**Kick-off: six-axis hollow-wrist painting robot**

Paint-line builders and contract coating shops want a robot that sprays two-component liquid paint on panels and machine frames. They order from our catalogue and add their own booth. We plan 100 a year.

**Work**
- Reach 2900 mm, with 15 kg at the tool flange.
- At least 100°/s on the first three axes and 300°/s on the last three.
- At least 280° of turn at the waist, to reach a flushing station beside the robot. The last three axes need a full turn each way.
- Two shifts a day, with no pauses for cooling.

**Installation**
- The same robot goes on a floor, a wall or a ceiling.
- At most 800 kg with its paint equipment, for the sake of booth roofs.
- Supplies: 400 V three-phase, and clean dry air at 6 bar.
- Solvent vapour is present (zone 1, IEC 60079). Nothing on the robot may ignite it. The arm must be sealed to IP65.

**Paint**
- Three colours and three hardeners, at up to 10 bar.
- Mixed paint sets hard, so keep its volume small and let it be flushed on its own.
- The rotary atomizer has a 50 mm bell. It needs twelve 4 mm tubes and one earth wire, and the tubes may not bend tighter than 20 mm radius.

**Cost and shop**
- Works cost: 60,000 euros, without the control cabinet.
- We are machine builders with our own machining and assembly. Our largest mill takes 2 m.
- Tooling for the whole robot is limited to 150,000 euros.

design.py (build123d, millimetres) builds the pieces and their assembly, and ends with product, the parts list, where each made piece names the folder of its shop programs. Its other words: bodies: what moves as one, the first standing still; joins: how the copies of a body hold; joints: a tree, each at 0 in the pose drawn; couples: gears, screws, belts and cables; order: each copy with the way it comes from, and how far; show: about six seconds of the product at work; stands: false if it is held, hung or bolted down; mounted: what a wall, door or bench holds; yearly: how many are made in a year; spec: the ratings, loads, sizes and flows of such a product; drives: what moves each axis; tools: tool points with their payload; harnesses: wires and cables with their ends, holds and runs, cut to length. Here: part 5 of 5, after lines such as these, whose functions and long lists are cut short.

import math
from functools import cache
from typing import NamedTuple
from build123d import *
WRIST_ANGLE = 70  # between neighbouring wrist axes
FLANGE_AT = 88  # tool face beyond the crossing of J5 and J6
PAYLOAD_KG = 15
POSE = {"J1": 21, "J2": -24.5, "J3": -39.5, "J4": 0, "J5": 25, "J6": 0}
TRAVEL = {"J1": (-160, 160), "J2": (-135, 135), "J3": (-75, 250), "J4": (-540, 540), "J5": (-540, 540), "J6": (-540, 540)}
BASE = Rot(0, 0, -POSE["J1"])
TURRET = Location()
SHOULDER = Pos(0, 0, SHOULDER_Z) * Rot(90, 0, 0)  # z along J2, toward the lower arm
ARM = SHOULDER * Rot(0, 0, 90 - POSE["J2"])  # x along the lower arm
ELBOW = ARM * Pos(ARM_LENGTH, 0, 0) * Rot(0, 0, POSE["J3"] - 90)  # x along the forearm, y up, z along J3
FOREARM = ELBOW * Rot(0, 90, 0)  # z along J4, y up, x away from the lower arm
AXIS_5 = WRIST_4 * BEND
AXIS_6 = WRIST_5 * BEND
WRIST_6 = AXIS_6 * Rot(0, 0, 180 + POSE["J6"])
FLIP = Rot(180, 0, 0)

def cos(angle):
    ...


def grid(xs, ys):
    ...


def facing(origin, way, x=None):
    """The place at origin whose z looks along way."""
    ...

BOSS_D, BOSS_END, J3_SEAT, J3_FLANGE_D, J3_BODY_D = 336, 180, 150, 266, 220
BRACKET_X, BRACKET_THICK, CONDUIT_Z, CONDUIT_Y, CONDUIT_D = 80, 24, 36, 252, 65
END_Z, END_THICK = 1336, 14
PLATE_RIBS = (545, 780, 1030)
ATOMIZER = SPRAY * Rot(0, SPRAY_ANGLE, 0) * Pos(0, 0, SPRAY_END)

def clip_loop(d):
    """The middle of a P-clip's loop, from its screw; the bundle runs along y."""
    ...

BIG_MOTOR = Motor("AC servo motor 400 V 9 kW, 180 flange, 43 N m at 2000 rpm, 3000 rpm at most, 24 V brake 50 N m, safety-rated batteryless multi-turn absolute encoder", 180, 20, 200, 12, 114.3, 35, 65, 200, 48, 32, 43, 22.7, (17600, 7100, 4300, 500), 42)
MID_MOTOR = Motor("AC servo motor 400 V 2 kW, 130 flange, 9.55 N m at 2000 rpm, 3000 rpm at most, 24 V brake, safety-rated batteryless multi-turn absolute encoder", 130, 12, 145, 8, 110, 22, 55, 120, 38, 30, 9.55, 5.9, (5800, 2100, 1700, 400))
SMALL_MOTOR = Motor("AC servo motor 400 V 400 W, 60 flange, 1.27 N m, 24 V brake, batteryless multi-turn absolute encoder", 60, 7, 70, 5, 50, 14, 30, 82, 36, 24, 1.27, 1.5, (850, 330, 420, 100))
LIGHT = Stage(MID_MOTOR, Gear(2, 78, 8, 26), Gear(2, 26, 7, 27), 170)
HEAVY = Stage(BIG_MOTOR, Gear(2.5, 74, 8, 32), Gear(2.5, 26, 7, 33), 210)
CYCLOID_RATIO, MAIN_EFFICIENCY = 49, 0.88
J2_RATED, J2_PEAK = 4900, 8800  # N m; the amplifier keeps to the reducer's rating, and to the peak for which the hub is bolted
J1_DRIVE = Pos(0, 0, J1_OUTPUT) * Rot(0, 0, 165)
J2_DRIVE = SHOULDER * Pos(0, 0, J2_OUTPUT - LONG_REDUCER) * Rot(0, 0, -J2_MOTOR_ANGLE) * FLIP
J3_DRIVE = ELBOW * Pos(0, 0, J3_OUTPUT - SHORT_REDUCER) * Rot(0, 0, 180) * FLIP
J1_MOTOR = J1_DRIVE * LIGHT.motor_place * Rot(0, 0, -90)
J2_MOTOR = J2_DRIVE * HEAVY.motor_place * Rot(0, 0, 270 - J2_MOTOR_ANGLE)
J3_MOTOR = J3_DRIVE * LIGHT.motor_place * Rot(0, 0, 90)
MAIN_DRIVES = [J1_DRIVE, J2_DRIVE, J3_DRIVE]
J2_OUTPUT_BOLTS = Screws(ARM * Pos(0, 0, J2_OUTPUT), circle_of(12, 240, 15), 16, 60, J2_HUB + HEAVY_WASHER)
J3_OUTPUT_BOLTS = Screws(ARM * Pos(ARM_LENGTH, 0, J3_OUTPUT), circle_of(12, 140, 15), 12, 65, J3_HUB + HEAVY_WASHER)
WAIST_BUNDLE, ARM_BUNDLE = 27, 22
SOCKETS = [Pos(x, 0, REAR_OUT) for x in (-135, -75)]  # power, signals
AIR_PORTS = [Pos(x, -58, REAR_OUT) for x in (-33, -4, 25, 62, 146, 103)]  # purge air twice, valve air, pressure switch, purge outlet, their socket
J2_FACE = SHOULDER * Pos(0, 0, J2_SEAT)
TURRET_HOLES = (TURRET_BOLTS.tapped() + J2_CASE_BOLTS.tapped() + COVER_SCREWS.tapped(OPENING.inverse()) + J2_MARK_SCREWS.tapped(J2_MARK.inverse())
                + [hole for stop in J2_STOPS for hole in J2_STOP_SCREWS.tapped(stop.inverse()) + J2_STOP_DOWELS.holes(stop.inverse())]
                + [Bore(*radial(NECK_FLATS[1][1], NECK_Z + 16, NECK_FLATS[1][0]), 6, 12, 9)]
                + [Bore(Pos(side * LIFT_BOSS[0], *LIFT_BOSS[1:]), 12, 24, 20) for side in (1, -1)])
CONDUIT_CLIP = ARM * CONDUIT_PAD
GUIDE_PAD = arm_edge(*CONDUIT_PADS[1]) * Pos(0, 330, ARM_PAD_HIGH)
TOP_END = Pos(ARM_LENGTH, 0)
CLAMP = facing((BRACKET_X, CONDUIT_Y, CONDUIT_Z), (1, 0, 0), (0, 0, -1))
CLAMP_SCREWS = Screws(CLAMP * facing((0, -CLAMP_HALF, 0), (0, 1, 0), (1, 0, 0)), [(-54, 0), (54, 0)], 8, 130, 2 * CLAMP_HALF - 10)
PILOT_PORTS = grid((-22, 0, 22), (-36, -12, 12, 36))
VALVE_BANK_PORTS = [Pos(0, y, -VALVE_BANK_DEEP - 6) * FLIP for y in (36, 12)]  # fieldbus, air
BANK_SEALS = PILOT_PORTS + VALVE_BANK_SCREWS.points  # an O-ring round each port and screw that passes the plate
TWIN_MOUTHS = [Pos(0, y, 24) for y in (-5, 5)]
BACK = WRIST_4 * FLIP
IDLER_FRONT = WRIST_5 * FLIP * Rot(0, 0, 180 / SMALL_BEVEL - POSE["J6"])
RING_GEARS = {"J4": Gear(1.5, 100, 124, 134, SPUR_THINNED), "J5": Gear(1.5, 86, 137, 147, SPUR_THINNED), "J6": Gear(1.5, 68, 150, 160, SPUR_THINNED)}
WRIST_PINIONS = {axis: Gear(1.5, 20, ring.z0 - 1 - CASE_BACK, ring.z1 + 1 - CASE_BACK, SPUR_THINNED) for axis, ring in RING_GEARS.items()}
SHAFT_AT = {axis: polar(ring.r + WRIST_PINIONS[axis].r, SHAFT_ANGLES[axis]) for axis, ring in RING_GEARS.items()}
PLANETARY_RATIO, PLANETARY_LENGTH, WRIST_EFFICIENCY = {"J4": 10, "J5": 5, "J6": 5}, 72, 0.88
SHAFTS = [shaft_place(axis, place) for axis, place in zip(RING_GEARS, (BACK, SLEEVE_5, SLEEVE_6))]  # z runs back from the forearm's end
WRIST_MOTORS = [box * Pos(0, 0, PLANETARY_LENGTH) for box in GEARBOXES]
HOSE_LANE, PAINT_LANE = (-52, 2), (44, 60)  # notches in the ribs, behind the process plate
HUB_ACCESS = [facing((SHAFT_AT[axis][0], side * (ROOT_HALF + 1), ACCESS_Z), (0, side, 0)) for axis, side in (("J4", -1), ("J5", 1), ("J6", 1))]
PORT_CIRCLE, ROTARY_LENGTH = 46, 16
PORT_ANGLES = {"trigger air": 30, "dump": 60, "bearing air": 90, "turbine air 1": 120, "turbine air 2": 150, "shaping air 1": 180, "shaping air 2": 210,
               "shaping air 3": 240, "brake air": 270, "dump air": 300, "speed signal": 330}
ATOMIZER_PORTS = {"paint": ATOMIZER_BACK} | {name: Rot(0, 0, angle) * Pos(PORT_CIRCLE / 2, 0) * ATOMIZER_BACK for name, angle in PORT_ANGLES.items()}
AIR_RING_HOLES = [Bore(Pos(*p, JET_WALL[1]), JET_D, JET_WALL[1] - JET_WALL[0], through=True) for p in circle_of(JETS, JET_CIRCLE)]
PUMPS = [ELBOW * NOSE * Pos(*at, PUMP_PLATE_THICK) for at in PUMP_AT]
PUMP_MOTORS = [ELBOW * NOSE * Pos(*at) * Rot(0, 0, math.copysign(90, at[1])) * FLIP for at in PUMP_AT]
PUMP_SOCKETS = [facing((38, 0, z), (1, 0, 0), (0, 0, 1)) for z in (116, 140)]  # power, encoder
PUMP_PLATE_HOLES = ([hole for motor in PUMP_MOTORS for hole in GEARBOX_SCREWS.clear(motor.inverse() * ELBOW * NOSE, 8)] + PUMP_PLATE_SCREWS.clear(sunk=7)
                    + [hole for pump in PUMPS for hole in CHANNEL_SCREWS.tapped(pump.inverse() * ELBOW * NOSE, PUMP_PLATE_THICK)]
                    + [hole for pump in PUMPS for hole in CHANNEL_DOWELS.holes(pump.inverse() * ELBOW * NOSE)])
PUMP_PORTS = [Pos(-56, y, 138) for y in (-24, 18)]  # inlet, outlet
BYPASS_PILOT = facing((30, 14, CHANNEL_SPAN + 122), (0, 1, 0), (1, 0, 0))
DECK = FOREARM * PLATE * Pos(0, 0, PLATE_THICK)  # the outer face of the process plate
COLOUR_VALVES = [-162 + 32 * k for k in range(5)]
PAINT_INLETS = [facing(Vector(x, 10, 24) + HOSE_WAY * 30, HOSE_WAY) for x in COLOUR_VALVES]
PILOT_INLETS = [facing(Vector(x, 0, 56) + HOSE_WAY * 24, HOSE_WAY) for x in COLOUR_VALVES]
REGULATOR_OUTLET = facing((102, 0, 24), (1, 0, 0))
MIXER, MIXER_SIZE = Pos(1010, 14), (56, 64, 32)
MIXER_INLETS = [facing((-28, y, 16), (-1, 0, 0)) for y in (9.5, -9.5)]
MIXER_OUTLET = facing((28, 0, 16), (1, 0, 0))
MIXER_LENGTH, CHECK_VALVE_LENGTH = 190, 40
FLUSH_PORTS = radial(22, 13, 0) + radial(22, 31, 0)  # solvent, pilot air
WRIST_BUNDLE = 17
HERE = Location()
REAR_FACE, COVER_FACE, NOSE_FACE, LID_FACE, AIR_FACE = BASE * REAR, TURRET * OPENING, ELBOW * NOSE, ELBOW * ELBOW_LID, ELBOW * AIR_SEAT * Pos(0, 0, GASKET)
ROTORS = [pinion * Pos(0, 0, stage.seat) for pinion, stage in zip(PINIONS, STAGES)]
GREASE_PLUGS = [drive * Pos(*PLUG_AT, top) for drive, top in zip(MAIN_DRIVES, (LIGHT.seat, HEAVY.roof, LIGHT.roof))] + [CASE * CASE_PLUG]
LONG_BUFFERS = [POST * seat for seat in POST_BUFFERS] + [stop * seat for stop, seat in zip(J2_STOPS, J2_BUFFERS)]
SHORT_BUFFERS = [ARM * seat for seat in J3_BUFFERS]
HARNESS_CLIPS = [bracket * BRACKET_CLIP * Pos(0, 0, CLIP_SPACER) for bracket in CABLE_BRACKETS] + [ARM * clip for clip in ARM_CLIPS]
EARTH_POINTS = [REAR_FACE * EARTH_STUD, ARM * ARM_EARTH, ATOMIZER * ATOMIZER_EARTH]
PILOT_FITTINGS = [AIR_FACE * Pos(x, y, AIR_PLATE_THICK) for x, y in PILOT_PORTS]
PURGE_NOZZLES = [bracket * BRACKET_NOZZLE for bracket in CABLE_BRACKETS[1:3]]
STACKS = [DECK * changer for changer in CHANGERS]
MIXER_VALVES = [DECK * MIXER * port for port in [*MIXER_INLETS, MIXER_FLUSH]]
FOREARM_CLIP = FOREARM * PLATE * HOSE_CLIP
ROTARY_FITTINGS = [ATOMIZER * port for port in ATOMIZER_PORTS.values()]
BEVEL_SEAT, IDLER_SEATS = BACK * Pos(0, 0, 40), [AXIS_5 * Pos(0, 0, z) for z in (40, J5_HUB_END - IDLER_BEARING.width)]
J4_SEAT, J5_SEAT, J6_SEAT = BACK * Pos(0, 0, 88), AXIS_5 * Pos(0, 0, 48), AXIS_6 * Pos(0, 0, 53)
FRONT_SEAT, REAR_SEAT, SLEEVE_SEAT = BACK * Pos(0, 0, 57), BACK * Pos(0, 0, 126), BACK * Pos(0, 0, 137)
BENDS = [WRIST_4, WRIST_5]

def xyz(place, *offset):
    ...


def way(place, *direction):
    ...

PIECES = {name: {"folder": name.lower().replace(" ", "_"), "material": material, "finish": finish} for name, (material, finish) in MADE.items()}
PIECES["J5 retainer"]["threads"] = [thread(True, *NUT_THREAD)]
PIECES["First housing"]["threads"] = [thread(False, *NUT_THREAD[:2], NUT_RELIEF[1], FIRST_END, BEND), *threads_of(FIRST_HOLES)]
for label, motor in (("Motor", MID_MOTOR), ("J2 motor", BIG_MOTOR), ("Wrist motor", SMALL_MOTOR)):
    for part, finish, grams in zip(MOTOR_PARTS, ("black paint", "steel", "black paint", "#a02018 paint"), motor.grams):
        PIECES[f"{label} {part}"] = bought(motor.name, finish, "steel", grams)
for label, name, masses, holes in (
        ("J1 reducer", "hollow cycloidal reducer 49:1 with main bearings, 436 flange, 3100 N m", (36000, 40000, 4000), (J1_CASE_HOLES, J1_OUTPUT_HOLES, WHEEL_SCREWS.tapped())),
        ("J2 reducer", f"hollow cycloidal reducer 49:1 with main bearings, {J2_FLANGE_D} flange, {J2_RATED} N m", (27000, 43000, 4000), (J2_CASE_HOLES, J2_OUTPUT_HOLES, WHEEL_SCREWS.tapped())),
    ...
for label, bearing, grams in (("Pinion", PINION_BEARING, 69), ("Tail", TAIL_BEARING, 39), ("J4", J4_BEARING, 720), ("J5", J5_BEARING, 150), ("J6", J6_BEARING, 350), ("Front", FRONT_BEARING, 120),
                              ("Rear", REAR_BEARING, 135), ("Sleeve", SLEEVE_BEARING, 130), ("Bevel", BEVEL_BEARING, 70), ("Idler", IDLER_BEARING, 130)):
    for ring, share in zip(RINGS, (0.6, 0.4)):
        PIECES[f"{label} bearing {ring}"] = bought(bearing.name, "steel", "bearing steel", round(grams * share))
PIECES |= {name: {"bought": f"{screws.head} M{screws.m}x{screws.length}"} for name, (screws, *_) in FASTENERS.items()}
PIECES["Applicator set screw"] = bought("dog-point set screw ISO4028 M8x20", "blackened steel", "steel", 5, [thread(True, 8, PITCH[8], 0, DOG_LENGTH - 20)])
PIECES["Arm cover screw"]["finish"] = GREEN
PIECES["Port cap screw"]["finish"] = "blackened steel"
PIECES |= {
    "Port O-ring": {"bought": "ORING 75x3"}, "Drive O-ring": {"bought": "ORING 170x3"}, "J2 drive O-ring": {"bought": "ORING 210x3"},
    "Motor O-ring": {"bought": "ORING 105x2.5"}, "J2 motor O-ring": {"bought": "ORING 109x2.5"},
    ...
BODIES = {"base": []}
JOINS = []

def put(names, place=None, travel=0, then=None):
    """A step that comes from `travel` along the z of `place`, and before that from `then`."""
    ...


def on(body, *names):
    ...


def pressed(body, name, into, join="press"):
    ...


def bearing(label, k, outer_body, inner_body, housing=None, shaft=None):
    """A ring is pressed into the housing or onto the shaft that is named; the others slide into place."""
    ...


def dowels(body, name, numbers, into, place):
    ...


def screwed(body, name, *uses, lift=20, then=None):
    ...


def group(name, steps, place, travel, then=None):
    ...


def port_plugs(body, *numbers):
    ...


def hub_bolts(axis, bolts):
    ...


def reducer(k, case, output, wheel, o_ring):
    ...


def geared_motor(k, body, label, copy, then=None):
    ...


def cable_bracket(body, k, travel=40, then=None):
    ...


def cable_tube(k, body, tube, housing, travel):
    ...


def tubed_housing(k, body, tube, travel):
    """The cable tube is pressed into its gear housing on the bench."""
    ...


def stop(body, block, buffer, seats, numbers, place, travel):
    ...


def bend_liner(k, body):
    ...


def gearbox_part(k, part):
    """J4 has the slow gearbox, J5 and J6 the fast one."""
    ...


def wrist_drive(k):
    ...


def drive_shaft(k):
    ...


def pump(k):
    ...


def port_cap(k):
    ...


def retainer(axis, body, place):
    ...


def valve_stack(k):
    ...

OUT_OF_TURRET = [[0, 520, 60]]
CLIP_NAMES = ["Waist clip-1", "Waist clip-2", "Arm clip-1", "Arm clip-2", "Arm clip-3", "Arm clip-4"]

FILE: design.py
REAR_STEPS = [put(on("base", "Rear plate-1")), put(on("base", "Power socket-1", "Signal socket-1"), REAR_FACE, 50), *screwed("base", "Socket screw"),
              put(on("base", "Air inlet-1", "Air inlet-2", "Air inlet-3", "Pressure switch-1", "Purge outlet-1", "Purge socket-1"), REAR_FACE, 60),
              put(on("base", "Earth lock washer-1"), REAR_FACE, -40), *screwed("base", "Earth screw", 1),
              put(on("base", *[f"Standoff-{k}" for k in range(1, 7)]), REAR_FACE, -40), put(on("base", "Encoder board-1"), REAR_FACE, -40), *screwed("base", "Board screw"),
              put(on("base", "Rear gasket-1"), REAR_FACE, -60)]
TURRET_STEPS = [put(on("turret", "Waist flange-1")), *cable_tube(1, "turret", "Cable tube-1", "Waist flange-1", 220), put(on("turret", "Grease plug-1"), TURRET, 30),
                put(on("turret", "Turret-1"), TURRET, 80), *screwed("turret", "Turret bolt")]
ARM_STEPS = [put(on("arm", "Lower arm-1")), dowels("arm", "Hub dowel", (1, 2), "Lower arm-1", ARM * FLIP),
             *[put(on("arm", f"J3 stop buffer-{k}"), seat, 20) for k, seat in enumerate(SHORT_BUFFERS, 1)]]
ELBOW_STEPS = [put(on("elbow", "Elbow housing-1")), *group("J3 reducer", reducer(3, "elbow", "arm", "Input wheel-2", "Drive O-ring-2"), ELBOW, 160),
               *screwed("elbow", "J3 case bolt"), *tubed_housing(3, "elbow", "J3 cable tube-1", 400), put(on("elbow", "Grease plug-3"), J3_DRIVE, 300),
               *geared_motor(3, "elbow", "Motor", 2), *cable_bracket("elbow", 3), put(on("elbow", "J3 zero mark-1"), ELBOW, 80),
               dowels("elbow", "Stop dowel", (7, 8), "Elbow housing-1", ELBOW), put(on("elbow", "J3 stop-1"), ELBOW, 80),
               *screwed("elbow", "J3 stop screw"), *screwed("elbow", "J3 mark screw")]
AIR_STEPS = [put(on("elbow", "Valve bank-1")), put(on("elbow", *[f"Valve bank O-ring-{k + 1}" for k in range(len(BANK_SEALS))]), AIR_FACE, 20),
             put(on("elbow", "Air plate-1"), AIR_FACE, 30), *screwed("elbow", "Valve bank screw"), put(on("elbow", "Twin fitting-1"), AIR_FACE, 30),
             put(on("elbow", *[f"Pilot fitting-{k}" for k in range(1, len(PILOT_PORTS))]), AIR_FACE, 30)]
# Each opposed bearing pair is measured dry. The idler's shim is then chosen for 0.01 of preload, and the J5 sleeve's rear shim for 0 to 0.02 of play.
REAR_IDLER_STEPS = [put(on("idler", "Rear idler-1")), put(bearing("Idler", 1, "wrist 5", "idler", shaft="Rear idler-1"), AXIS_5, 40)]
FRONT_IDLER_STEPS = [put(on("idler", "Front idler-1")), put(bearing("Idler", 2, "wrist 5", "idler", shaft="Front idler-1"), AXIS_5, -40),
                     dowels("idler", "Wrist dowel", (3, 4), "Front idler-1", IDLER_FRONT)]
IDLER_STEPS = [put(on("wrist 5", "J5 bevel-1")), *group("rear idler", REAR_IDLER_STEPS, AXIS_5, -40), put(on("wrist 5", "Idler shim-1"), AXIS_5, 30),
               *group("front idler", FRONT_IDLER_STEPS, AXIS_5, 50),
               *screwed("idler", "Idler screw"), put(on("wrist 5", "J5 shim-1"), AXIS_5, 60), put(bearing("J5", 1, "wrist 4", "wrist 5"), AXIS_5, 60),
               put(on("wrist 5", "J5 seal track-1"), AXIS_5, 60), *retainer("J5", "wrist 4", AXIS_5)]
J6_BEVEL_STEPS = [put(on("tool", "J6 bevel-1")), put(on("tool", "J6 shim-1"), AXIS_6, 40), put(bearing("J6", 1, "wrist 5", "tool"), AXIS_6, 40),
                  dowels("tool", "Wrist dowel", (5, 6), "J6 bevel-1", AXIS_6)]
SECOND_STEPS = [put(on("wrist 5", "Second housing-1")), *port_plugs("wrist 5", 7, 8), *group("idler", IDLER_STEPS, AXIS_5, -60), *screwed("wrist 5", "J5 bevel screw"),
                bend_liner(2, "wrist 5"), put(["@bend liner 2"], AXIS_5, 9, [way(AXIS_6, 0, 0, 130)]), *group("J6 bevel", J6_BEVEL_STEPS, AXIS_6, 70),
                *retainer("J6", "wrist 5", AXIS_6), *screwed("wrist 5", "J6 retainer screw"), put(on("tool", "Tool flange-1"), AXIS_6, 40), *screwed("tool", "Flange screw")]
J5_SLEEVE_STEPS = [put(on("J5 sleeve", "J5 sleeve-1")), put(bearing("Front", 1, "wrist 4", "J5 sleeve", shaft="J5 sleeve-1"), BACK, 80)]
J6_SLEEVE_STEPS = [put(on("J6 sleeve", "J6 sleeve-1")), put(on("J6 sleeve", "Sleeve shim-1"), BACK, 130),
                   put(bearing("Bevel", 1, "J5 sleeve", "J6 sleeve", shaft="J6 sleeve-1"), BACK, 130), dowels("J6 sleeve", "Wrist dowel", (1, 2), "J6 sleeve-1", BACK)]
J5_GEAR_STEPS = [put(on("J5 sleeve", "J5 ring gear-1")), put(bearing("Rear", 1, "wrist 4", "J5 sleeve", shaft="J5 ring gear-1"), BACK, -30)]
WRIST_STEPS = [put(on("wrist 4", "J4 hub-1")), *group("J5 sleeve", J5_SLEEVE_STEPS, BACK, -90), *group("J6 sleeve", J6_SLEEVE_STEPS, BACK, -150),
               bend_liner(1, "wrist 4"), put(["@bend liner 1"], BACK, -30), put(on("wrist 4", "First housing-1"), BACK, -120), *screwed("wrist 4", "First housing screw"),
               *group("collar", [put(on("elbow", "Collar-1")), put(pressed("elbow", "J4 seal-1", "Collar-1"), BACK, -30)], BACK, 100),
               put(bearing("J4", 1, "elbow", "wrist 4"), BACK, 90), put(on("elbow", "Gear case-1"), BACK, 90), *screwed("elbow", "Collar screw"),
               put(on("wrist 4", "J4 ring gear-1"), BACK, 80), *screwed("wrist 4", "J4 gear screw"), put(on("wrist 4", "Rear shim-1"), BACK, 60), *group("J5 ring gear", J5_GEAR_STEPS, BACK, 70),
               *screwed("J5 sleeve", "J5 gear screw"), put(bearing("Sleeve", 1, "J5 sleeve", "J6 sleeve", housing="J5 ring gear-1"), BACK, 50),
               put(on("J6 sleeve", "Sleeve shim-2"), BACK, 40), put(on("J6 sleeve", "J6 ring gear-1"), BACK, 40), *screwed("J6 sleeve", "J6 gear screw"),
               *group("second housing", SECOND_STEPS, AXIS_5, 90), put(on("elbow", "Grease plug-4"), GREASE_PLUGS[3], 30), *port_plugs("elbow", 4), *port_plugs("wrist 4", 5, 6)]
# The forearm takes its shafts on the bench. It then hangs on the long root dowels, with hubs and keys in view, and each pinion is turned until its key enters.
# Each hub is clamped with its front bearing in the middle of its float, by a depth gauge from the forearm's end face.
FOREARM_STEPS = [put(on("elbow", "Forearm-1")), *drive_shaft(1), *drive_shaft(2), *drive_shaft(3), put(on("elbow", "Shaft guide-1"), FOREARM, -30),
                 put(pressed("elbow", "Guard tube-1", "Forearm-1"), FOREARM, 80), put(pressed("elbow", "Bore seal-1", "Forearm-1"), FOREARM, 80),
                 dowels("elbow", "Case dowel", [1], "Forearm-1", FOREARM)]
MIXER_STEPS = [put(on("elbow", "Mixer block-1")), *[put(on("elbow", f"Valve O-ring-{k}"), valve, 30) for k, valve in enumerate(MIXER_VALVES, 1)],
               put(on("elbow", "Mixer O-ring-1"), FOREARM, 30), put(on("elbow", "Flush valve-1"), MIXER_VALVES[2], 30),
               put(on("elbow", "Check valve-1", "Check valve-2"), FOREARM, -30), put(on("elbow", "Static mixer-1"), FOREARM, 30)]
PROCESS_STEPS = [put(on("elbow", "Process plate-1")), put(on("elbow", "Hose clip-1"), FOREARM_CLIP, 30), *screwed("elbow", "Clip screw", 5),
                 *valve_stack(1), *valve_stack(2), *group("mixer", MIXER_STEPS, DECK, 80), *screwed("elbow", "Mixer screw")]
ORDER = [put(on("base", "Base-1")), dowels("base", "Stop dowel", (1, 2), "Base-1", BASE), *stop("base", "Stop post-1", "Stop buffer", LONG_BUFFERS, (1, 2), BASE, 240),
         *screwed("base", "Stop post bolt"), *port_cap(1), *port_cap(2),
         *group("J1 reducer", [*reducer(1, "base", "turret", "Input wheel-1", "Drive O-ring-1"), *cable_bracket("base", 1)], BASE, 450), *screwed("base", "Ring bolt"),
         *group("turret", TURRET_STEPS, TURRET, 300), *screwed("turret", "Waist bolt", lift=200, then=OUT_OF_TURRET),
         *group("J2 reducer", reducer(2, "turret", "arm", "J2 input wheel-1", "J2 drive O-ring-1"), SHOULDER, 260), *screwed("turret", "J2 case bolt"),
         *tubed_housing(2, "turret", "Cable tube-2", 560), put(on("turret", "Grease plug-2"), J2_DRIVE, 400),
         *geared_motor(1, "turret", "Motor", 1, OUT_OF_TURRET), *cable_bracket("turret", 2, 180, OUT_OF_TURRET), *geared_motor(2, "turret", "J2 motor", 1),
         *cable_bracket("turret", 4, 300), dowels("turret", "Stop dowel", (3, 4, 5, 6), "Turret-1", SHOULDER),
         *stop("turret", "J2 stop-1", "Stop buffer", LONG_BUFFERS, [3], SHOULDER, 160), *stop("turret", "J2 stop-2", "Stop buffer", LONG_BUFFERS, [4], SHOULDER, 160),
         put(on("turret", "J2 zero mark-1"), SHOULDER, 160), *screwed("turret", "J2 stop screw"), *screwed("turret", "J2 mark screw"),
         *group("lower arm", ARM_STEPS, ARM, 200), *hub_bolts("J2", J2_OUTPUT_BOLTS), put(on("arm", *CLIP_NAMES[4:]), ARM, 90), *screwed("arm", "Arm clip screw"),
         put(on("arm", "Earth lock washer-2"), ARM, 90), *screwed("arm", "Earth screw", 2),
         *group("elbow", ELBOW_STEPS, ELBOW, -60), *hub_bolts("J3", J3_OUTPUT_BOLTS),
         dowels("elbow", "Root dowel", (1, 2), "Elbow housing-1", FOREARM),
         *group("wrist drives", [put(on("elbow", "Motor plate-1")), *wrist_drive(1), *wrist_drive(2), *wrist_drive(3)], FOREARM, 260),
         *group("forearm", FOREARM_STEPS, FOREARM, 80), *screwed("elbow", "Forearm bolt", then=[way(FOREARM, 0, 320, 0)]),
         *[put(on("elbow", f"Access plug-{k}"), FOREARM * mouth, 30) for k, mouth in enumerate(HUB_ACCESS, 1)],
         *group("wrist", WRIST_STEPS, FOREARM, 180), *screwed("elbow", "Gear case screw"),
         *group("pumps", [put(on("elbow", "Pump plate-1")), *pump(1), *pump(2)], FOREARM, 170, [way(DECK, 0, 0, 300)]), *screwed("elbow", "Pump plate screw"),
         put(on("elbow", "Air gasket-1"), AIR_FACE, 60), *group("air plate", AIR_STEPS, AIR_FACE, 90), *screwed("elbow", "Air plate screw"),
         *group("rear plate", REAR_STEPS, REAR_FACE, 80), *screwed("base", "Rear plate screw"),
         put(on("turret", "Shoulder gasket-1"), COVER_FACE, 260), put(on("turret", "Shoulder cover-1"), COVER_FACE, 260), *screwed("turret", "Shoulder cover screw"),
         put(on("arm", "Arm gasket-1"), ARM, 40), put(on("arm", "Arm cover-1"), ARM, 40), *screwed("arm", "Arm cover screw"),
         put(on("elbow", "Elbow gasket-1"), LID_FACE, 60), put(on("elbow", "Elbow cover-1"), LID_FACE, 60), *screwed("elbow", "Elbow cover screw"),
         *group("process plate", PROCESS_STEPS, DECK, 4, [way(FOREARM, 0, 0, 60), way(FOREARM, 0, 300, 0)]), *screwed("elbow", "Process plate screw"),
         put(on("arm", "Conduit clip-1"), CONDUIT_CLIP, 60), *screwed("arm", "Conduit clip screw"),
         put(on("arm", "Conduit guide-1"), ARM * GUIDE_PAD, 60), *screwed("arm", "Conduit guide screw"),
         *[put(on("elbow", name), ELBOW * CLAMP_SCREWS.face, 120) for name in ("Conduit bracket-1", "Conduit gland-1", "Conduit bracket-2")], *screwed("elbow", "Conduit bracket screw"),
         put(pressed("tool", "Tool dowel-1", "Tool flange-1"), WRIST_6, 30), put(on("tool", "Applicator socket-1"), WRIST_6, 30), *screwed("tool", "Tool screw"),
         put(on("tool", "Applicator elbow-1"), WRIST_6, 80), *screwed("tool", "Applicator set screw"),
         *group("turbine", [put(on("tool", "Turbine body-1") + on("bell", "Turbine spindle-1")), put(on("tool", "Earth lock washer-3"), ATOMIZER, -30),
                            *screwed("tool", "Earth screw", 3), *[put(on("tool", f"Rotary fitting-{k + 1}"), ATOMIZER, -30) for k in range(len(ROTARY_FITTINGS))]], ATOMIZER, 40),
         *screwed("tool", "Atomizer screw"),
         put(on("tool", "Outer nose O-ring-1", "Inner nose O-ring-1"), ATOMIZER, 40), put(on("tool", "Shaping air ring-1"), ATOMIZER, 50),
         put(on("tool", "Shroud-1"), ATOMIZER, 170), put(on("bell", "Bell cup-1"), ATOMIZER, 40)]


# ---------------------------------------------------------------- axes and gearing
def hinge(name, fixed, moves, place):
    axis, sign = {"idler": ("J6", 1), "J6 sleeve": ("J6", -1), "J5 sleeve": ("J5", -1)}.get(name, (name, 1))  # these turn one to one with their axis
    limits = {"range": sorted(sign * (limit - POSE[axis]) for limit in TRAVEL[axis])} if axis in TRAVEL else {}
    return {"name": name, "type": "hinge", "on": fixed, "moves": moves, "at": xyz(place), "axis": way(place)} | limits


def couple(follows, drive, ratio, *between, unit=False):
    return {"follows": follows, "drive": drive, "ratio": ratio, "between": list(between)} | ({"unit": True} if unit else {})


def servo_drive(axis, label, k, motor, ratio, speed, **more):
    overload = 1.9 if motor is SMALL_MOTOR else 2.4  # the planetary gearboxes bear 24 N m
    return {"joint": axis, "by": [f"{label} stator-{k}", f"{label} rotor-{k}"], "rated": int(motor.torque * ratio), "peak": int(overload * motor.torque * ratio),
            "speed": speed, "brake": True, **more}


RING_RATIO = {axis: ring.teeth / WRIST_PINIONS[axis].teeth for axis, ring in RING_GEARS.items()}
JOINTS = [hinge("J1", "base", "turret", J1_DRIVE), hinge("J2", "turret", "arm", J2_FACE * FLIP), hinge("J3", "arm", "elbow", ELBOW * Pos(0, 0, J3_SEAT)),
          hinge("J4", "elbow", "wrist 4", J4_SEAT * FLIP), hinge("J5", "wrist 4", "wrist 5", J5_SEAT), hinge("J6", "wrist 5", "tool", J6_SEAT),
          hinge("J5 sleeve", "wrist 4", "J5 sleeve", FRONT_SEAT), hinge("J6 sleeve", "J5 sleeve", "J6 sleeve", SLEEVE_SEAT), hinge("idler", "wrist 5", "idler", IDLER_SEATS[0]),
          hinge("bell", "tool", "bell", ATOMIZER * Pos(0, 0, 90)), *[hinge(f"pump {k}", "elbow", f"pump {k}", PUMPS[k - 1]) for k in (1, 2)]]
COUPLES = [couple("J1 input", "J1", -CYCLOID_RATIO - 1, "J1 reducer input-1", "J1 reducer output-1", unit=True),
           couple("J2 input", "J2", -CYCLOID_RATIO, "J2 reducer input-1", "J2 reducer output-1", unit=True),
           couple("J3 input", "J3", -CYCLOID_RATIO, "J3 reducer input-1", "J3 reducer case-1", unit=True),
           couple("J1 motor", "J1 input", -LIGHT.ratio, "Motor pinion-1", "Input wheel-1"),
           couple("J2 motor", "J2 input", -HEAVY.ratio, "J2 motor pinion-1", "J2 input wheel-1"),
           couple("J3 motor", "J3 input", -LIGHT.ratio, "Motor pinion-2", "Input wheel-2"),
           couple("J5 sleeve", "J5", -1, "J5 sleeve-1", "J5 bevel-1"), couple("idler", "J6", 1, "Front idler-1", "J6 bevel-1"),
           couple("J6 sleeve", "idler", -1, "J6 sleeve-1", "Rear idler-1")]
for k, body in enumerate(("turret", "turret", "elbow"), 1):
    JOINTS += [hinge(f"J{k} input", body, f"J{k} input", MAIN_DRIVES[k - 1]), hinge(f"J{k} motor", body, f"J{k} motor", ROTORS[k - 1])]
# The wrist is a differential: the J5 shaft turns with J4 + J5, and the J6 shaft with J4 + J5 + J6. Each is coupled to
# its own axis alone, and each drive names only the nearest other axis
for k, (axis, ring) in enumerate(zip(RING_GEARS, ("J4", "J5 sleeve", "J6 sleeve")), 1):
    JOINTS += [hinge(f"{axis} shaft", "elbow", f"{axis} shaft", SHAFTS[k - 1]), hinge(f"{axis} motor", "elbow", f"{axis} motor", WRIST_MOTORS[k - 1])]
    COUPLES += [couple(f"{axis} shaft", ring, RING_RATIO[axis] * (1 if ring == "J4" else -1), f"{axis} pinion-1", f"{axis} ring gear-1"),
                couple(f"{axis} motor", f"{axis} shaft", PLANETARY_RATIO[axis], gearbox_part(k, "input"), gearbox_part(k, "output"), unit=True)]
MAIN_GAIN, J2_GAIN = [stage.ratio * CYCLOID_RATIO * MAIN_EFFICIENCY for stage in (LIGHT, HEAVY)]
WRIST_GAIN = {axis: PLANETARY_RATIO[axis] * WRIST_EFFICIENCY * ratio for axis, ratio in RING_RATIO.items()}
J2_AMPS = round(BIG_MOTOR.amps * J2_RATED / (BIG_MOTOR.torque * J2_GAIN), 1)  # the amplifier's lasting limit
DRIVES = [servo_drive("J1", "Motor", 1, MID_MOTOR, MAIN_GAIN, 120),
          servo_drive("J2", "J2 motor", 1, BIG_MOTOR, J2_GAIN, 120, rated=min(int(BIG_MOTOR.torque * J2_GAIN), J2_RATED), peak=J2_PEAK),
          servo_drive("J3", "Motor", 2, MID_MOTOR, MAIN_GAIN, 120), servo_drive("J4", "Wrist motor", 1, SMALL_MOTOR, WRIST_GAIN["J4"], 360),
          servo_drive("J5", "Wrist motor", 2, SMALL_MOTOR, WRIST_GAIN["J5"], 840, **{"with": "J4"}),
          servo_drive("J6", "Wrist motor", 3, SMALL_MOTOR, WRIST_GAIN["J6"], 1060, **{"with": "J5"}),
          *[{"joint": f"pump {k}", "by": [f"Pump motor-{k}", f"Pump motor shaft-{k}"], "rated": 12, "peak": 24, "speed": 900, "brake": False} for k in (1, 2)],
          {"joint": "bell", "by": ["Turbine body-1", "Turbine spindle-1"], "rated": 0.024, "peak": 0.048, "speed": 240000, "brake": False}]

# ---------------------------------------------------------------- cables and hoses
# The cabinet (400 V, 5 kVA as the mean of a cycle) holds the fuses, the eight servo amplifiers, the brake outputs, the safety-rated limit of J2 and J3, and the stop circuit, whose button
# opens the amplifiers' contactors and the brake supply. Its slow fuses and its rectifier bear peaks of 20 kW. Rails that reach the robot:
#   400 V three-phase, amplifiers > power socket > motors: J1 and J3 5.9 A, J4 to J6 1.5 A, pumps 0.9 A, 2.4 times that at most; J2 21 A, 38 A at most
#   earth, cabinet > power socket > rear plate (and by its screws the base), lower arm, and each motor with the link that carries it; by the paint conduit > atomizer
#   24 V, brake outputs > power socket > six spring-applied brakes: 1.3 A at most each
#   24 V 1.5 A, cabinet > signal socket > encoder board > valve bank (0.5 A, with its fieldbus pair)
#   5 V 1 A, converter on the encoder board > eight absolute encoders, whose data pairs go to the amplifiers by the signal socket
#   8 V 8 mA, intrinsically safe, isolating amplifier in the cabinet > purge socket > pressure switch, flow switch. This circuit touches no other;
#     the cabinet switches 400 V and 24 V on only once it has proved the purge, and off when the pressure falls
# The encoders count their turns without a cell, so nothing else in the arm is live while the purge is off.
# Each cable screen has a SCREEN pin, which the board's mounting pads earth to the rear plate.
# Through J1, J2 and J3 the harness lies loose and greased, straight along the axis for 470, 340 and 340 mm, and its clips are closed with each axis
# at mid travel. That is 340, 400 and 480 degrees a metre each way; its stiffest members, the 4 mm cables and hoses, bear 500.
# A loop on the base's floor lets the rear plate come 350 off its seat, and lie before the hatch while it is connected.
ENCODERS = ["J1", "J2", "J3", "J4", "J5", "J6", "P1", "P2"]

TRUNK_NETS = ["VIN", "GND", "BUS_H", "SCREEN", *[f"{name}_A" for name in ENCODERS], "VIN", "GND", "BUS_L", "SCREEN", *[f"{name}_B" for name in ENCODERS]]
BOARD_PLUGS = {"J1": TRUNK_NETS, **{f"J{k}": ["+5V", f"{name}_A", f"{name}_B", "GND", *2 * ["SCREEN"]] for k, name in enumerate(ENCODERS, 2)},
               "J10": ["+24V", "BUS_H", "BUS_L", "GND", *4 * ["SCREEN"]]}  # eight ways, so that no encoder plug fits
CORE_COLOURS = ["brown", "pink", "green", "white", "grey", "yellow"]
FREE = {  # free length of the run that leads to each hold or end
    "earth": 235, "arm earth": 182, "power": 245, "fan": 690, "bus": 250, "turret purge in": 205, "elbow purge in": 200, "valve air in": 200,
    "J1 board": 240, "J2 board": 225, "J3 board": 215, "J4 board": 210, "J5 board": 225, "J6 board": 215, "P1 board": 205, "P2 board": 200,
    "turret": 486, "shoulder": 390, "arm foot": 910, "arm head": 345, "elbow": 905, "turret purge": 220, "elbow purge": 205,
    "J1 power": 330, "J1 encoder": 295, "J2 power": 495, "J2 encoder": 495, "J3 power": 260, "J3 encoder": 195,
    "J4 power": 220, "J4 encoder": 165, "J5 power": 232, "J5 encoder": 180, "J6 power": 198, "J6 encoder": 140,
    "P1 power": 440, "P1 encoder": 425, "P2 power": 440, "P2 encoder": 425, "valve bus": 455, "valve air": 500, "trunk": 175, "pressure": 85, "flow": 85,
    "cuff": 6, "low clip": 622, "gland": 2235, "resin air": 570, "resin solvent": 605, "colour 1": 640, "colour 2": 675, "colour 3": 715,
    "hardener air": 620, "hardener solvent": 645, "hardener 1": 675, "hardener 2": 705, "hardener 3": 740,
    "feed 1": 635, "feed 2": 610, "metered 1": 560, "metered 2": 545, "flush solvent": 1015, "flush pilot": 905, "bypass 1": 345, "bypass 2": 460,
    "hose clip": 400, "mixer": 1000, "ports": 1700, "paint": 106, "atomizer earth": 98}
FREE |= {name: round(111 - 21 * cos(angle)) for name, angle in PORT_ANGLES.items()}  # longest on the outside of the applicator's bend
FREE |= {f"pilot {k}": length for k, length in enumerate((435, 485, 535, 555, 605, 470, 515, 574, 555, 600), 1)}


def end(copy, by, place, **more):
    return {"on": copy, "by": by, "at": xyz(place), "out": way(place), "row": way(place, 1, 0, 0), **more}


def board_end(ref):
    return {"board": "Encoder board-1", "ref": ref, "keyed": "labels"}


def clip_hold(copy, place, d):
    return {"by": copy, "at": xyz(place * clip_loop(d)), "along": way(place, 0, 1, 0)}


def run(start, finish, frame=HERE, *points, **dress):
    if finish.endswith(("power", "shoulder", "arm head")):
        dress["cover"] = "ties"
    return {"via": [start, FREE.get(finish, 0), *[xyz(frame, *p) for p in points], finish], **dress}


def cores(ref, amps):
    return [[net, str(pin), str(pin), CORE_COLOURS[(pin - 1) % 6], amps if net in ("VIN", "+24V", "+5V", "GND") else 0.02] for pin, net in enumerate(BOARD_PLUGS[ref], 1)]


def signal_cable(start, finish, ref, amps):
    """A supply pair of 0.14 mm2, a data pair and a drain wire."""
    leads = [[net, a, b, colour + " 0.14 mm2" * (current == amps), current] for net, a, b, colour, current in cores(ref, amps)[:5]]
    return {"kind": "5x0.08 screened robot cable, twisted pairs and drain wire", "d": 4, "from": start, "to": finish, "cores": leads}


def hose(kind, d, colour, start, finish):
    """The PFA hoses are ordered for 15 bar."""
    return {"kind": f"{colour} {kind}", "d": d, "from": start, "to": finish}


def arm_harness():
    lug = facing((0, 0, 0), (0, 1, 0), (0, 0, 1))
    ends = {"earth": end("Earth screw-1", "ring M5", EARTH_POINTS[0] * lug), "arm earth": end("Earth screw-2", "ring M5", EARTH_POINTS[1] * lug),
            "bus": board_end("J10"), "valve bus": end("Valve bank-1", "M8 5", AIR_FACE * VALVE_BANK_PORTS[0]),
            "turret purge": end("Purge nozzle-1", "fitting", PURGE_NOZZLES[0] * Pos(0, 0, 16)),
            "elbow purge": end("Purge nozzle-2", "fitting", PURGE_NOZZLES[1] * Pos(0, 0, 16)),
            "valve air": end("Valve bank-1", "fitting", AIR_FACE * VALVE_BANK_PORTS[1])}
    air = ("turret purge", "elbow purge", "valve air")  # at 6 bar the two purge hoses pass about 140 and 100 Nl/min
    ends |= {f"{name} in": end(f"Air inlet-{k + 1}", "fitting", REAR_FACE * AIR_PORTS[k] * Pos(0, 0, -18) * FLIP) for k, name in enumerate(air)}
    for name, label, k, motor, place, y, z in (("J1", "Motor", 1, MID_MOTOR, J1_MOTOR, 0, 1), ("J2", "J2 motor", 1, BIG_MOTOR, J2_MOTOR, -1, 0),
                                               ("J3", "Motor", 2, MID_MOTOR, J3_MOTOR, 1, 0)):
        angled = {"exit": way(place, 0, y, z), "row": way(place, 0, z, y), "fitted_in_place": True, "keyed": "labels"}
        ends[f"{name} power"] = end(f"{label} stator-{k}", "M40 6" if motor is BIG_MOTOR else "M23 6", place * motor.power_socket(), **angled)
        ends[f"{name} encoder"] = end(f"{label} encoder-{k}", "M12 8", place * motor.encoder_socket(), **angled)
    for k, (name, place) in enumerate(zip(RING_GEARS, WRIST_MOTORS), 1):
        ends[f"{name} power"] = end(f"Wrist motor stator-{k}", "Mini-Fit 2x3", place * SMALL_MOTOR.power_socket(), keyed="labels")
        ends[f"{name} encoder"] = end(f"Wrist motor encoder-{k}", "Micro-Fit 2x3", place * SMALL_MOTOR.encoder_socket(), keyed="labels")
    for k, place in enumerate(PUMP_MOTORS, 1):
        ends[f"P{k} power"] = end(f"Pump motor-{k}", "Mini-Fit 2x2", place * PUMP_SOCKETS[0], keyed="labels")
        ends[f"P{k} encoder"] = end(f"Pump motor-{k}", "Micro-Fit 2x3", place * PUMP_SOCKETS[1], keyed="labels")
    wires = [["PE", "power.1", "earth.1", "6 mm2 green-yellow flex"], ["PE", "power.2", "arm earth.1", "1.5 mm2 green-yellow flex"]]
    cables = [signal_cable("bus", "valve bus", "J10", 0.5), *[hose("PU hose 4x2.5", 4, colour, f"{name} in", name) for name, colour in zip(air, ("green", "blue", "black"))]]
    loads = [(1, MID_MOTOR.amps), (6, J2_AMPS), (1, MID_MOTOR.amps), *3 * [(0.5, SMALL_MOTOR.amps)], *2 * [(0.5, 0.9)]]
    for k, (name, (mm2, amps)) in enumerate(zip(ENCODERS, loads), 2):
        leads = [(f"{name}_{phase}", f"{mm2} mm2 {colour} flex 600 V", amps) for phase, colour in zip("UVW", ("brown", "black", "grey"))]
        leads += [("PE", f"{mm2} mm2 green-yellow flex", 0)]
        brake = 0.5 if name == "J2" else 0.34  # the M40 plug's contacts take no thinner wire
        leads += [(f"{name}_BRAKE", f"{brake} mm2 red flex 600 V", 1.3), (f"{name}_BRAKE_0V", f"{brake} mm2 blue flex 600 V", 1.3)] * (name in TRAVEL)
        for pin, (net, size, current) in enumerate(leads, 1):
            wires.append([net, f"power.{len(wires) + 1}", f"{name} power.{pin}", size, current])
        ends[f"{name} board"] = board_end(f"J{k}")
        cables.append(signal_cable(f"{name} board", f"{name} encoder", f"J{k}", 0.1))
    inside = REAR_FACE * SOCKETS[0] * Pos(0, 0, -22) * FLIP
    contacts = grid((-12, -4, 4, 12), range(-44, 45, 8))[:len(wires)]
    ends["power"] = end("Power socket-1", "ferrule", inside, pins={str(k): xyz(inside, x, y, 0) for k, (x, y) in enumerate(contacts, 1)})
    holds = {name: clip_hold(copy, place, d) for name, copy, place, d in
             zip(("base", "turret", "elbow", "shoulder", "arm foot", "arm head"), CLIP_NAMES, HARNESS_CLIPS, 2 * [WAIST_BUNDLE] + 4 * [ARM_BUNDLE])}
    holds["fan"] = {"at": xyz(BASE, -250, 0, 128), "along": way(BASE, 1, 0, 0)}  # a tie where the bundle branches
    runs = [run("power", "earth", BASE, (-385, 110, 110), (-410, 40, 120)),
            run("base", "fan", BASE, (12, -8, 58), (65, -30, 38), (138, 10, 36), (122, 100, 36), (20, 125, 42), (-90, 70, 85), (-175, 12, 122), cover="ties"),
            *[run("fan", name) for name in ("power", "bus", *[f"{name} in" for name in air], *[f"{name} board" for name in ENCODERS])],
            run("base", "turret", BASE, (0, 0, 240), (0, 0, 440)),
            run("turret", "shoulder", HERE, (-3, 18, 638), (-12, 75, 648), (-16, 145, 648), (-10, 188, 700), (-2, 150, 748)),
            run("shoulder", "arm foot", ARM, (0, 0, 50), (0, 0, 260), (22, 0, 305), (80, 0, 322)), run("arm foot", "arm head"),
            run("arm foot", "arm earth", ARM, (610, -30, 312)),
            run("arm head", "elbow", ARM * TOP_END, (-80, 0, 322), (-22, 0, 303), (0, 0, 255), (0, 0, 40)),
            run("turret", "J1 power", HERE, (-25, 25, 665), (-50, 85, 690), (-68, 130, 660)), run("turret", "J1 encoder", HERE, (-20, 25, 680), (-50, 70, 715), (-74, 102, 700)),
            run("turret", "J2 power", HERE, (-35, 25, 690), (-85, 80, 760), (-75, 130, 830), (-25, 144, 850)),
            run("turret", "J2 encoder", HERE, (-30, 40, 690), (-60, 140, 745), (-35, 220, 790), (15, 236, 802)),
            run("turret", "turret purge", HERE, (10, 20, 630), (15, 70, 622), (22, 100, 580)),
            run("elbow", "J3 power", ELBOW, (5, 45, -140), (0, 110, -100)), run("elbow", "J3 encoder", ELBOW, (0, 50, -145)), run("elbow", "elbow purge", ELBOW, (0, 45, -135), (5, 95, -85))]
    for name, (_, y) in SHAFT_AT.items():
        runs += [run("elbow", f"{name} power", ELBOW, (40, y / 3, -150), (120, y, -150)), run("elbow", f"{name} encoder", ELBOW, (40, y / 2, -150))]
    for name, side in (("P1", 1), ("P2", -1)):
        down = [(20, side * 55, -145), (30, side * 125, -80)]
        runs += [run("elbow", f"{name} power", ELBOW, *down, (130, side * 145, 60)), run("elbow", f"{name} encoder", ELBOW, *down, (110, side * 145, 55))]
    runs += [run("elbow", name, ELBOW, (12, -35, -142), (25, -65, -90), (50, -20, z), (150, 45, z)) for name, z in (("valve bus", 4), ("valve air", 26))]
    return {"name": "Arm", "after": "@air plate", "ends": ends, "holds": holds, "runs": runs, "wires": wires, "cables": cables}


def plate_harnesses():
    inside = REAR_FACE * SOCKETS[1] * Pos(0, 0, -22) * FLIP
    pins = {str(k): xyz(inside, x, y, 0) for k, (x, y) in enumerate(grid((-5, 5), range(-44, 45, 8)), 1)}
    signals = {"name": "Signals", "after": "Board screw-6", "ends": {"socket": end("Signal socket-1", "ferrule", inside, pins=pins), "trunk": board_end("J1")},
               "runs": [run("socket", "trunk", REAR_FACE, (-60, 5, -75), (-10, 25, -75), cover="twisted")],
               "wires": [[net, f"socket.{pin}", f"trunk.{pin}", f"AWG24 {colour}", amps] for net, pin, _, colour, amps in cores("J1", 0.75)]}
    harnesses = [signals]
    for name, copy, port, side in (("pressure", "Pressure switch-1", AIR_PORTS[3], -1), ("flow", "Purge outlet-1", AIR_PORTS[4], 1)):
        ends = {"socket": end("Purge socket-1", "solder", REAR_FACE * AIR_PORTS[5] * Pos(3.5 * side, 0, -18) * Rot(180, 0, 90), pitch=2.5),
                name: end(copy, "lead", REAR_FACE * port * Pos(0, 5.5, -18) * FLIP)}
        harnesses.append({"name": f"{name} switch", "after": "Board screw-6", "ends": ends, "runs": [run("socket", name)],
                          "wires": [[f"{name.upper()}_{pin}", f"socket.{pin}", f"{name}.{pin}", "AWG24 blue", 0.008] for pin in (1, 2)]})
    return harnesses


# The two rearmost valves of each stack give air and solvent, which pass the pumps by their bypass valves. The flush valve clears the mixer block,
# the mixer and the paint hose alone, within the pot life. Both flushes go back to the booth's waste drum by the atomizer's dump valve.
MEDIA = [["resin air", "resin solvent", "colour 1", "colour 2", "colour 3"], ["hardener air", "hardener solvent", "hardener 1", "hardener 2", "hardener 3"]]
VALVES = [(k, n) for k in (0, 1) for n in range(len(COLOUR_VALVES))]


def paint_supply():
    ends, holds, runs, cables, wires = atomizer_supply()
    ends["supply"] = {"by": "open", "body": "arm", "at": xyz(ARM, -166, 588, 322), "out": way(ARM, -0.64, -0.77, 0)}
    holds |= {"cuff": {"at": xyz(ARM, -170, 583, 322), "along": ends["supply"]["out"]}, "gland": {"by": "Conduit gland-1", "at": xyz(ELBOW * CLAMP), "along": way(ELBOW * CLAMP)},
              "low clip": clip_hold("Conduit clip-1", CONDUIT_CLIP, CONDUIT_D)}
    conduit = {"cover": "conduit 48"}  # it lies along the arm from its clip to the guide, and the arch beyond takes the travel of J3
    runs += [run("supply", "cuff"), run("cuff", "low clip", ARM, (-233, 487, 322), (-217, 387, 324), (-127, 318, 330), (0, 280, 336), **conduit),
             run("low clip", "gland", ARM, (500, 245, 345), (850, 235, 310), (1200, 268, 228), (1400, 310, 200), (1600, 335, 150), (1740, 260, 90), (1770, 130, 50),
                 (1715, -20, 36), (1630, -125, 36), **conduit)]
    for k, n in VALVES:
        name = MEDIA[k][n]
        ends[name] = end(f"Colour changer-{k + 1}", "fitting", STACKS[k] * PAINT_INLETS[n])
        points = ([(-62, 205 + 8 * n, 330), (-92, 140 + 5 * n, 470 + 11 * n), (-100, 62, 534 + 12 * n)] if k else
                  [(-42, 240 + 7 * n, 314), (-66, 185 + 12 * n, 480 + 10 * n)])
        runs.append(run("gland", name, FOREARM, *points))
        cables.append(hose("PFA hose 8x6", 8, "red" if k or not n else "blue", "supply", name))
    ends["flush solvent"] = end("Flush valve-1", "fitting", MIXER_VALVES[2] * FLUSH_PORTS[0])
    runs.append(run("gland", "flush solvent", FOREARM, (-34, 228, 300), (-42, 165, 440), (-42, 70, 530), (-44, 22, 600), (-45, 18, 840), (-46, -18, 920)))
    cables.append(hose("PFA hose 6x4", 6, "white", "supply", "flush solvent"))
    return {"name": "Paint and air supply", "after": "Applicator set screw-3", "ends": ends, "holds": holds, "runs": runs, "cables": cables, "wires": wires}


def single_hose(name, kind, d, colour, start, finish, *points, frame=FOREARM):
    return {"name": name, "ends": {"in": start, name: finish}, "runs": [run("in", name, frame, *points)], "cables": [hose(kind, d, colour, "in", name)]}


def pilot_end(k):
    return end(f"Pilot fitting-{k}", "fitting", PILOT_FITTINGS[k - 1] * Pos(0, 0, 16))


def process_hoses():
    hoses = []
    for (k, n), fitting in zip(VALVES, (11, 7, 3, 8, 4, 9, 5, 1, 10, 6)):
        points = [(-85, 195 + 3 * n, 310), (-116, 125, 490 + 7 * n), (-122, 40, 535 + 15 * n)] if k else [(-30, 215 + 3 * n, 330), (-100, 150 + 3 * n, 530 + 18 * n)]
        hoses.append(single_hose(f"pilot {5 * k + n + 1}", "PU hose 4x2.5", 4, "white", pilot_end(fitting),
                                 end(f"Colour changer-{k + 1}", "fitting", STACKS[k] * PILOT_INLETS[n]), *points))
    hoses.append(single_hose("flush pilot", "PU hose 4x2.5", 4, "white", pilot_end(2), end("Flush valve-1", "fitting", MIXER_VALVES[2] * FLUSH_PORTS[1]),
                             (-48, 212, 290), (-42, 150, 430), (-41, 60, 522), (-43, 6, 595), (-44, 2, 835), (-43, -38, 915)))
    for k, down in enumerate(([(-58, 122, 495)], [(-48, 100, 488), (-50, 10, 498)])):
        hoses.append(single_hose(f"bypass {k + 1}", "PU hose 4x2.5", 4, "white", end("Twin fitting-1", "fitting", PILOT_FITTINGS[-1] * TWIN_MOUTHS[k]),
                                 end(f"Pump body-{k + 1}", "fitting", PUMPS[k] * BYPASS_PILOT), (-22 + 6 * k, 208, 295), (-48 + 6 * k, 160, 400), *down))
    feeds = [[(-90, 75, 935), (-130, 55, 905), (-147, 26, 757), (-150, 26, 570)], [(-90, -45, 912), (-130, -71, 881), (-150, -95, 714)]]
    for k, (colour, feed, metered) in enumerate(zip(("orange", "yellow"), feeds, ([(-150, 55, 556), (-135, 5, 664), (-105, 5, 790)], [(-140, -37, 631), (-108, -12, 809)]))):
        inlet, outlet = [end(f"Pump body-{k + 1}", "fitting", PUMPS[k] * port) for port in PUMP_PORTS]
        valve = end(f"Check valve-{k + 1}", "fitting", MIXER_VALVES[k] * Pos(0, 0, CHECK_VALVE_LENGTH))
        hoses += [single_hose(f"feed {k + 1}", "PFA hose 6x4", 6, "green", end(f"Regulator-{k + 1}", "fitting", STACKS[k] * REGULATOR_OUTLET), inlet, *feed),
                  single_hose(f"metered {k + 1}", "PFA hose 8x6", 8, colour, outlet, valve, *metered)]
    return hoses


# Only 4 mm tubes and the earth wire pass the wrist, as one loose bundle that fills a seventh of its bore. Such tubes are given a radius of 20 where a drive
# moves them, and the bends' inner wall has 24. Each tube ends in a rotary fitting and takes no twist: J4, J5 and J6 at their limits together, 4.5 turns,
# only lay the bundle up like a rope, which draws 10 mm from a loop of slack behind the process plate. The earth wire then has 950 of the 1150 degrees a metre
# that it bears. The paint hose doubles back from the mixer to share that loop
BREAKOUT = WRIST_6 * Pos(0, 0, 245)


def wrist_way():
    """From the hose clip round the loop of slack, through the ribs' notches, and along the middle of both bends."""
    lane = [(-15, 0, 365), (-15, -78, 392), (-15, -65, 470), *[(-15, -20, z) for z in PLATE_RIBS], (-12, -8, 1130), (0, 0, END_Z)]
    return [xyz(FOREARM, *p) for p in lane] + [xyz(bend * Rot(0, WRIST_ANGLE / 2, 0), 10, 0, 0) for bend in BENDS]


def atomizer_supply():
    """The booth's air panel holds the atomizer's valves. Proportional ones set shaping air and turbine air, the latter by the pulses that come back in the
    speed signal's tube. Two tubes share the turbine's 150 Nl/min and three the 300 of shaping air; of 6 bar at the panel, 4.5 and 3 arrive."""
    ends = {name: end(f"Rotary fitting-{k}", "fitting", place * Pos(0, 0, ROTARY_LENGTH)) for k, (name, place) in enumerate(zip(ATOMIZER_PORTS, ROTARY_FITTINGS), 1)}
    cables = [hose("PFA hose 4x3", 4, "green", "mixer" if name == "paint" else "supply", name) for name in ends]
    ends["atomizer earth"] = end("Earth screw-3", "ring M5", EARTH_POINTS[2] * facing((0, 0, 0), (0, 0, 1), (1, 0, 0)))
    back = [(-17, 112, 388), (-14, 102, 425), (-9, 62, 480), *[(-8, sum(PAINT_LANE) / 2, z) for z in (*PLATE_RIBS, 1210)], (-22, 42, 1258), (-44, 20, 1256)]
    runs = [run("gland", "hose clip", FOREARM, (-18, 250, 200), (-8, 225, 310), (-14, 160, 366), cover="ties"), run("hose clip", "mixer", FOREARM, *back),
            run("hose clip", "ports", HERE, *wrist_way()), *[run("ports", name) for name in ends]]
    ends["mixer"] = end("Static mixer-1", "fitting", DECK * MIXER * MIXER_OUTLET * Pos(0, 0, MIXER_LENGTH))
    holds = {"hose clip": clip_hold("Hose clip-1", FOREARM_CLIP, WRIST_BUNDLE), "ports": {"at": xyz(BREAKOUT), "along": way(BREAKOUT)}}
    return ends, holds, runs, cables, [["PE", "supply.1", "atomizer earth.1", "1.5 mm2 green-yellow flex"]]


HARNESSES = [arm_harness(), *plate_harnesses(), paint_supply(), *process_hoses()]


def show():
    path = [((-32, 32, 43, 43, 22, 43), 1), ((2, 24, 38, 48, 55, 68), 0.6), ((35, 41, 57, 51, 70, 99), 0.6), ((37, 44, 46, 43, 62, 103), 0.3),
            ((5, 28, 25, 32, 43, 82), 0.6), ((-31, 36, 32, 23, 10, 68), 0.6), ((-128, 40, 10, -30, -25, 30), 1.2), ((0, 0, 0, 0, 0, 0), 1.6)]
    return [{"move": dict(zip(TRAVEL, angles)) | {"bell": 1080 * k, "pump 1": 180 * k, "pump 2": 45 * k}, "seconds": seconds, "steady": seconds < 1}
            for k, (angles, seconds) in enumerate(path, 1)]


FLOWS = [*[{"of": "paint", "bar": 10, "in": xyz(stack * PAINT_INLETS[0], 0, 0, -2), "out": xyz(stack * REGULATOR_OUTLET, 0, 0, -2)} for stack in STACKS],
         *[{"of": "paint", "bar": 10, "in": xyz(DECK * MIXER * inlet, 0, 0, CHECK_VALVE_LENGTH - 2), "out": xyz(DECK * MIXER * MIXER_OUTLET, 0, 0, MIXER_LENGTH - 2)}
           for inlet in MIXER_INLETS],
         {"of": "solvent", "bar": 10, "in": xyz(MIXER_VALVES[2] * FLUSH_PORTS[0], 0, 0, -2), "out": xyz(DECK * MIXER * MIXER_OUTLET, 0, 0, MIXER_LENGTH - 2)},
         {"of": "air", "bar": 1, "in": xyz(ATOMIZER * ATOMIZER_PORTS["shaping air 1"], 0, 0, ROTARY_LENGTH - 2), "out": xyz(ATOMIZER * AIR_RING_HOLES[0].mouth, 0, 0, -1)}]

product = {
    "name": "Six-axis hollow-wrist painting robot",
    "yearly": 100,
    "pieces": PIECES,
    "bodies": BODIES,
    "joins": JOINS,
    "joints": JOINTS,
    "couples": COUPLES,
    "drives": DRIVES,
    "tools": [{"on": "Tool flange-1", "at": xyz(WRIST_6, 0, 0, FLANGE_AT), "payload_kg": PAYLOAD_KG}],
    "harnesses": HARNESSES,
    "order": ORDER,
    "show": show(),
    "stands": False,
    "mounted": ["Base-1"],
    "spec": {"grams": 665000,
             "volts": 400, "ip": 65,
             "loads": [{"on": "Tool flange-1", "newtons": round(9.81 * PAYLOAD_KG), "way": [0, 0, -1], "at": xyz(WRIST_6, 0, 0, FLANGE_AT)}],
             "flows": FLOWS},
}
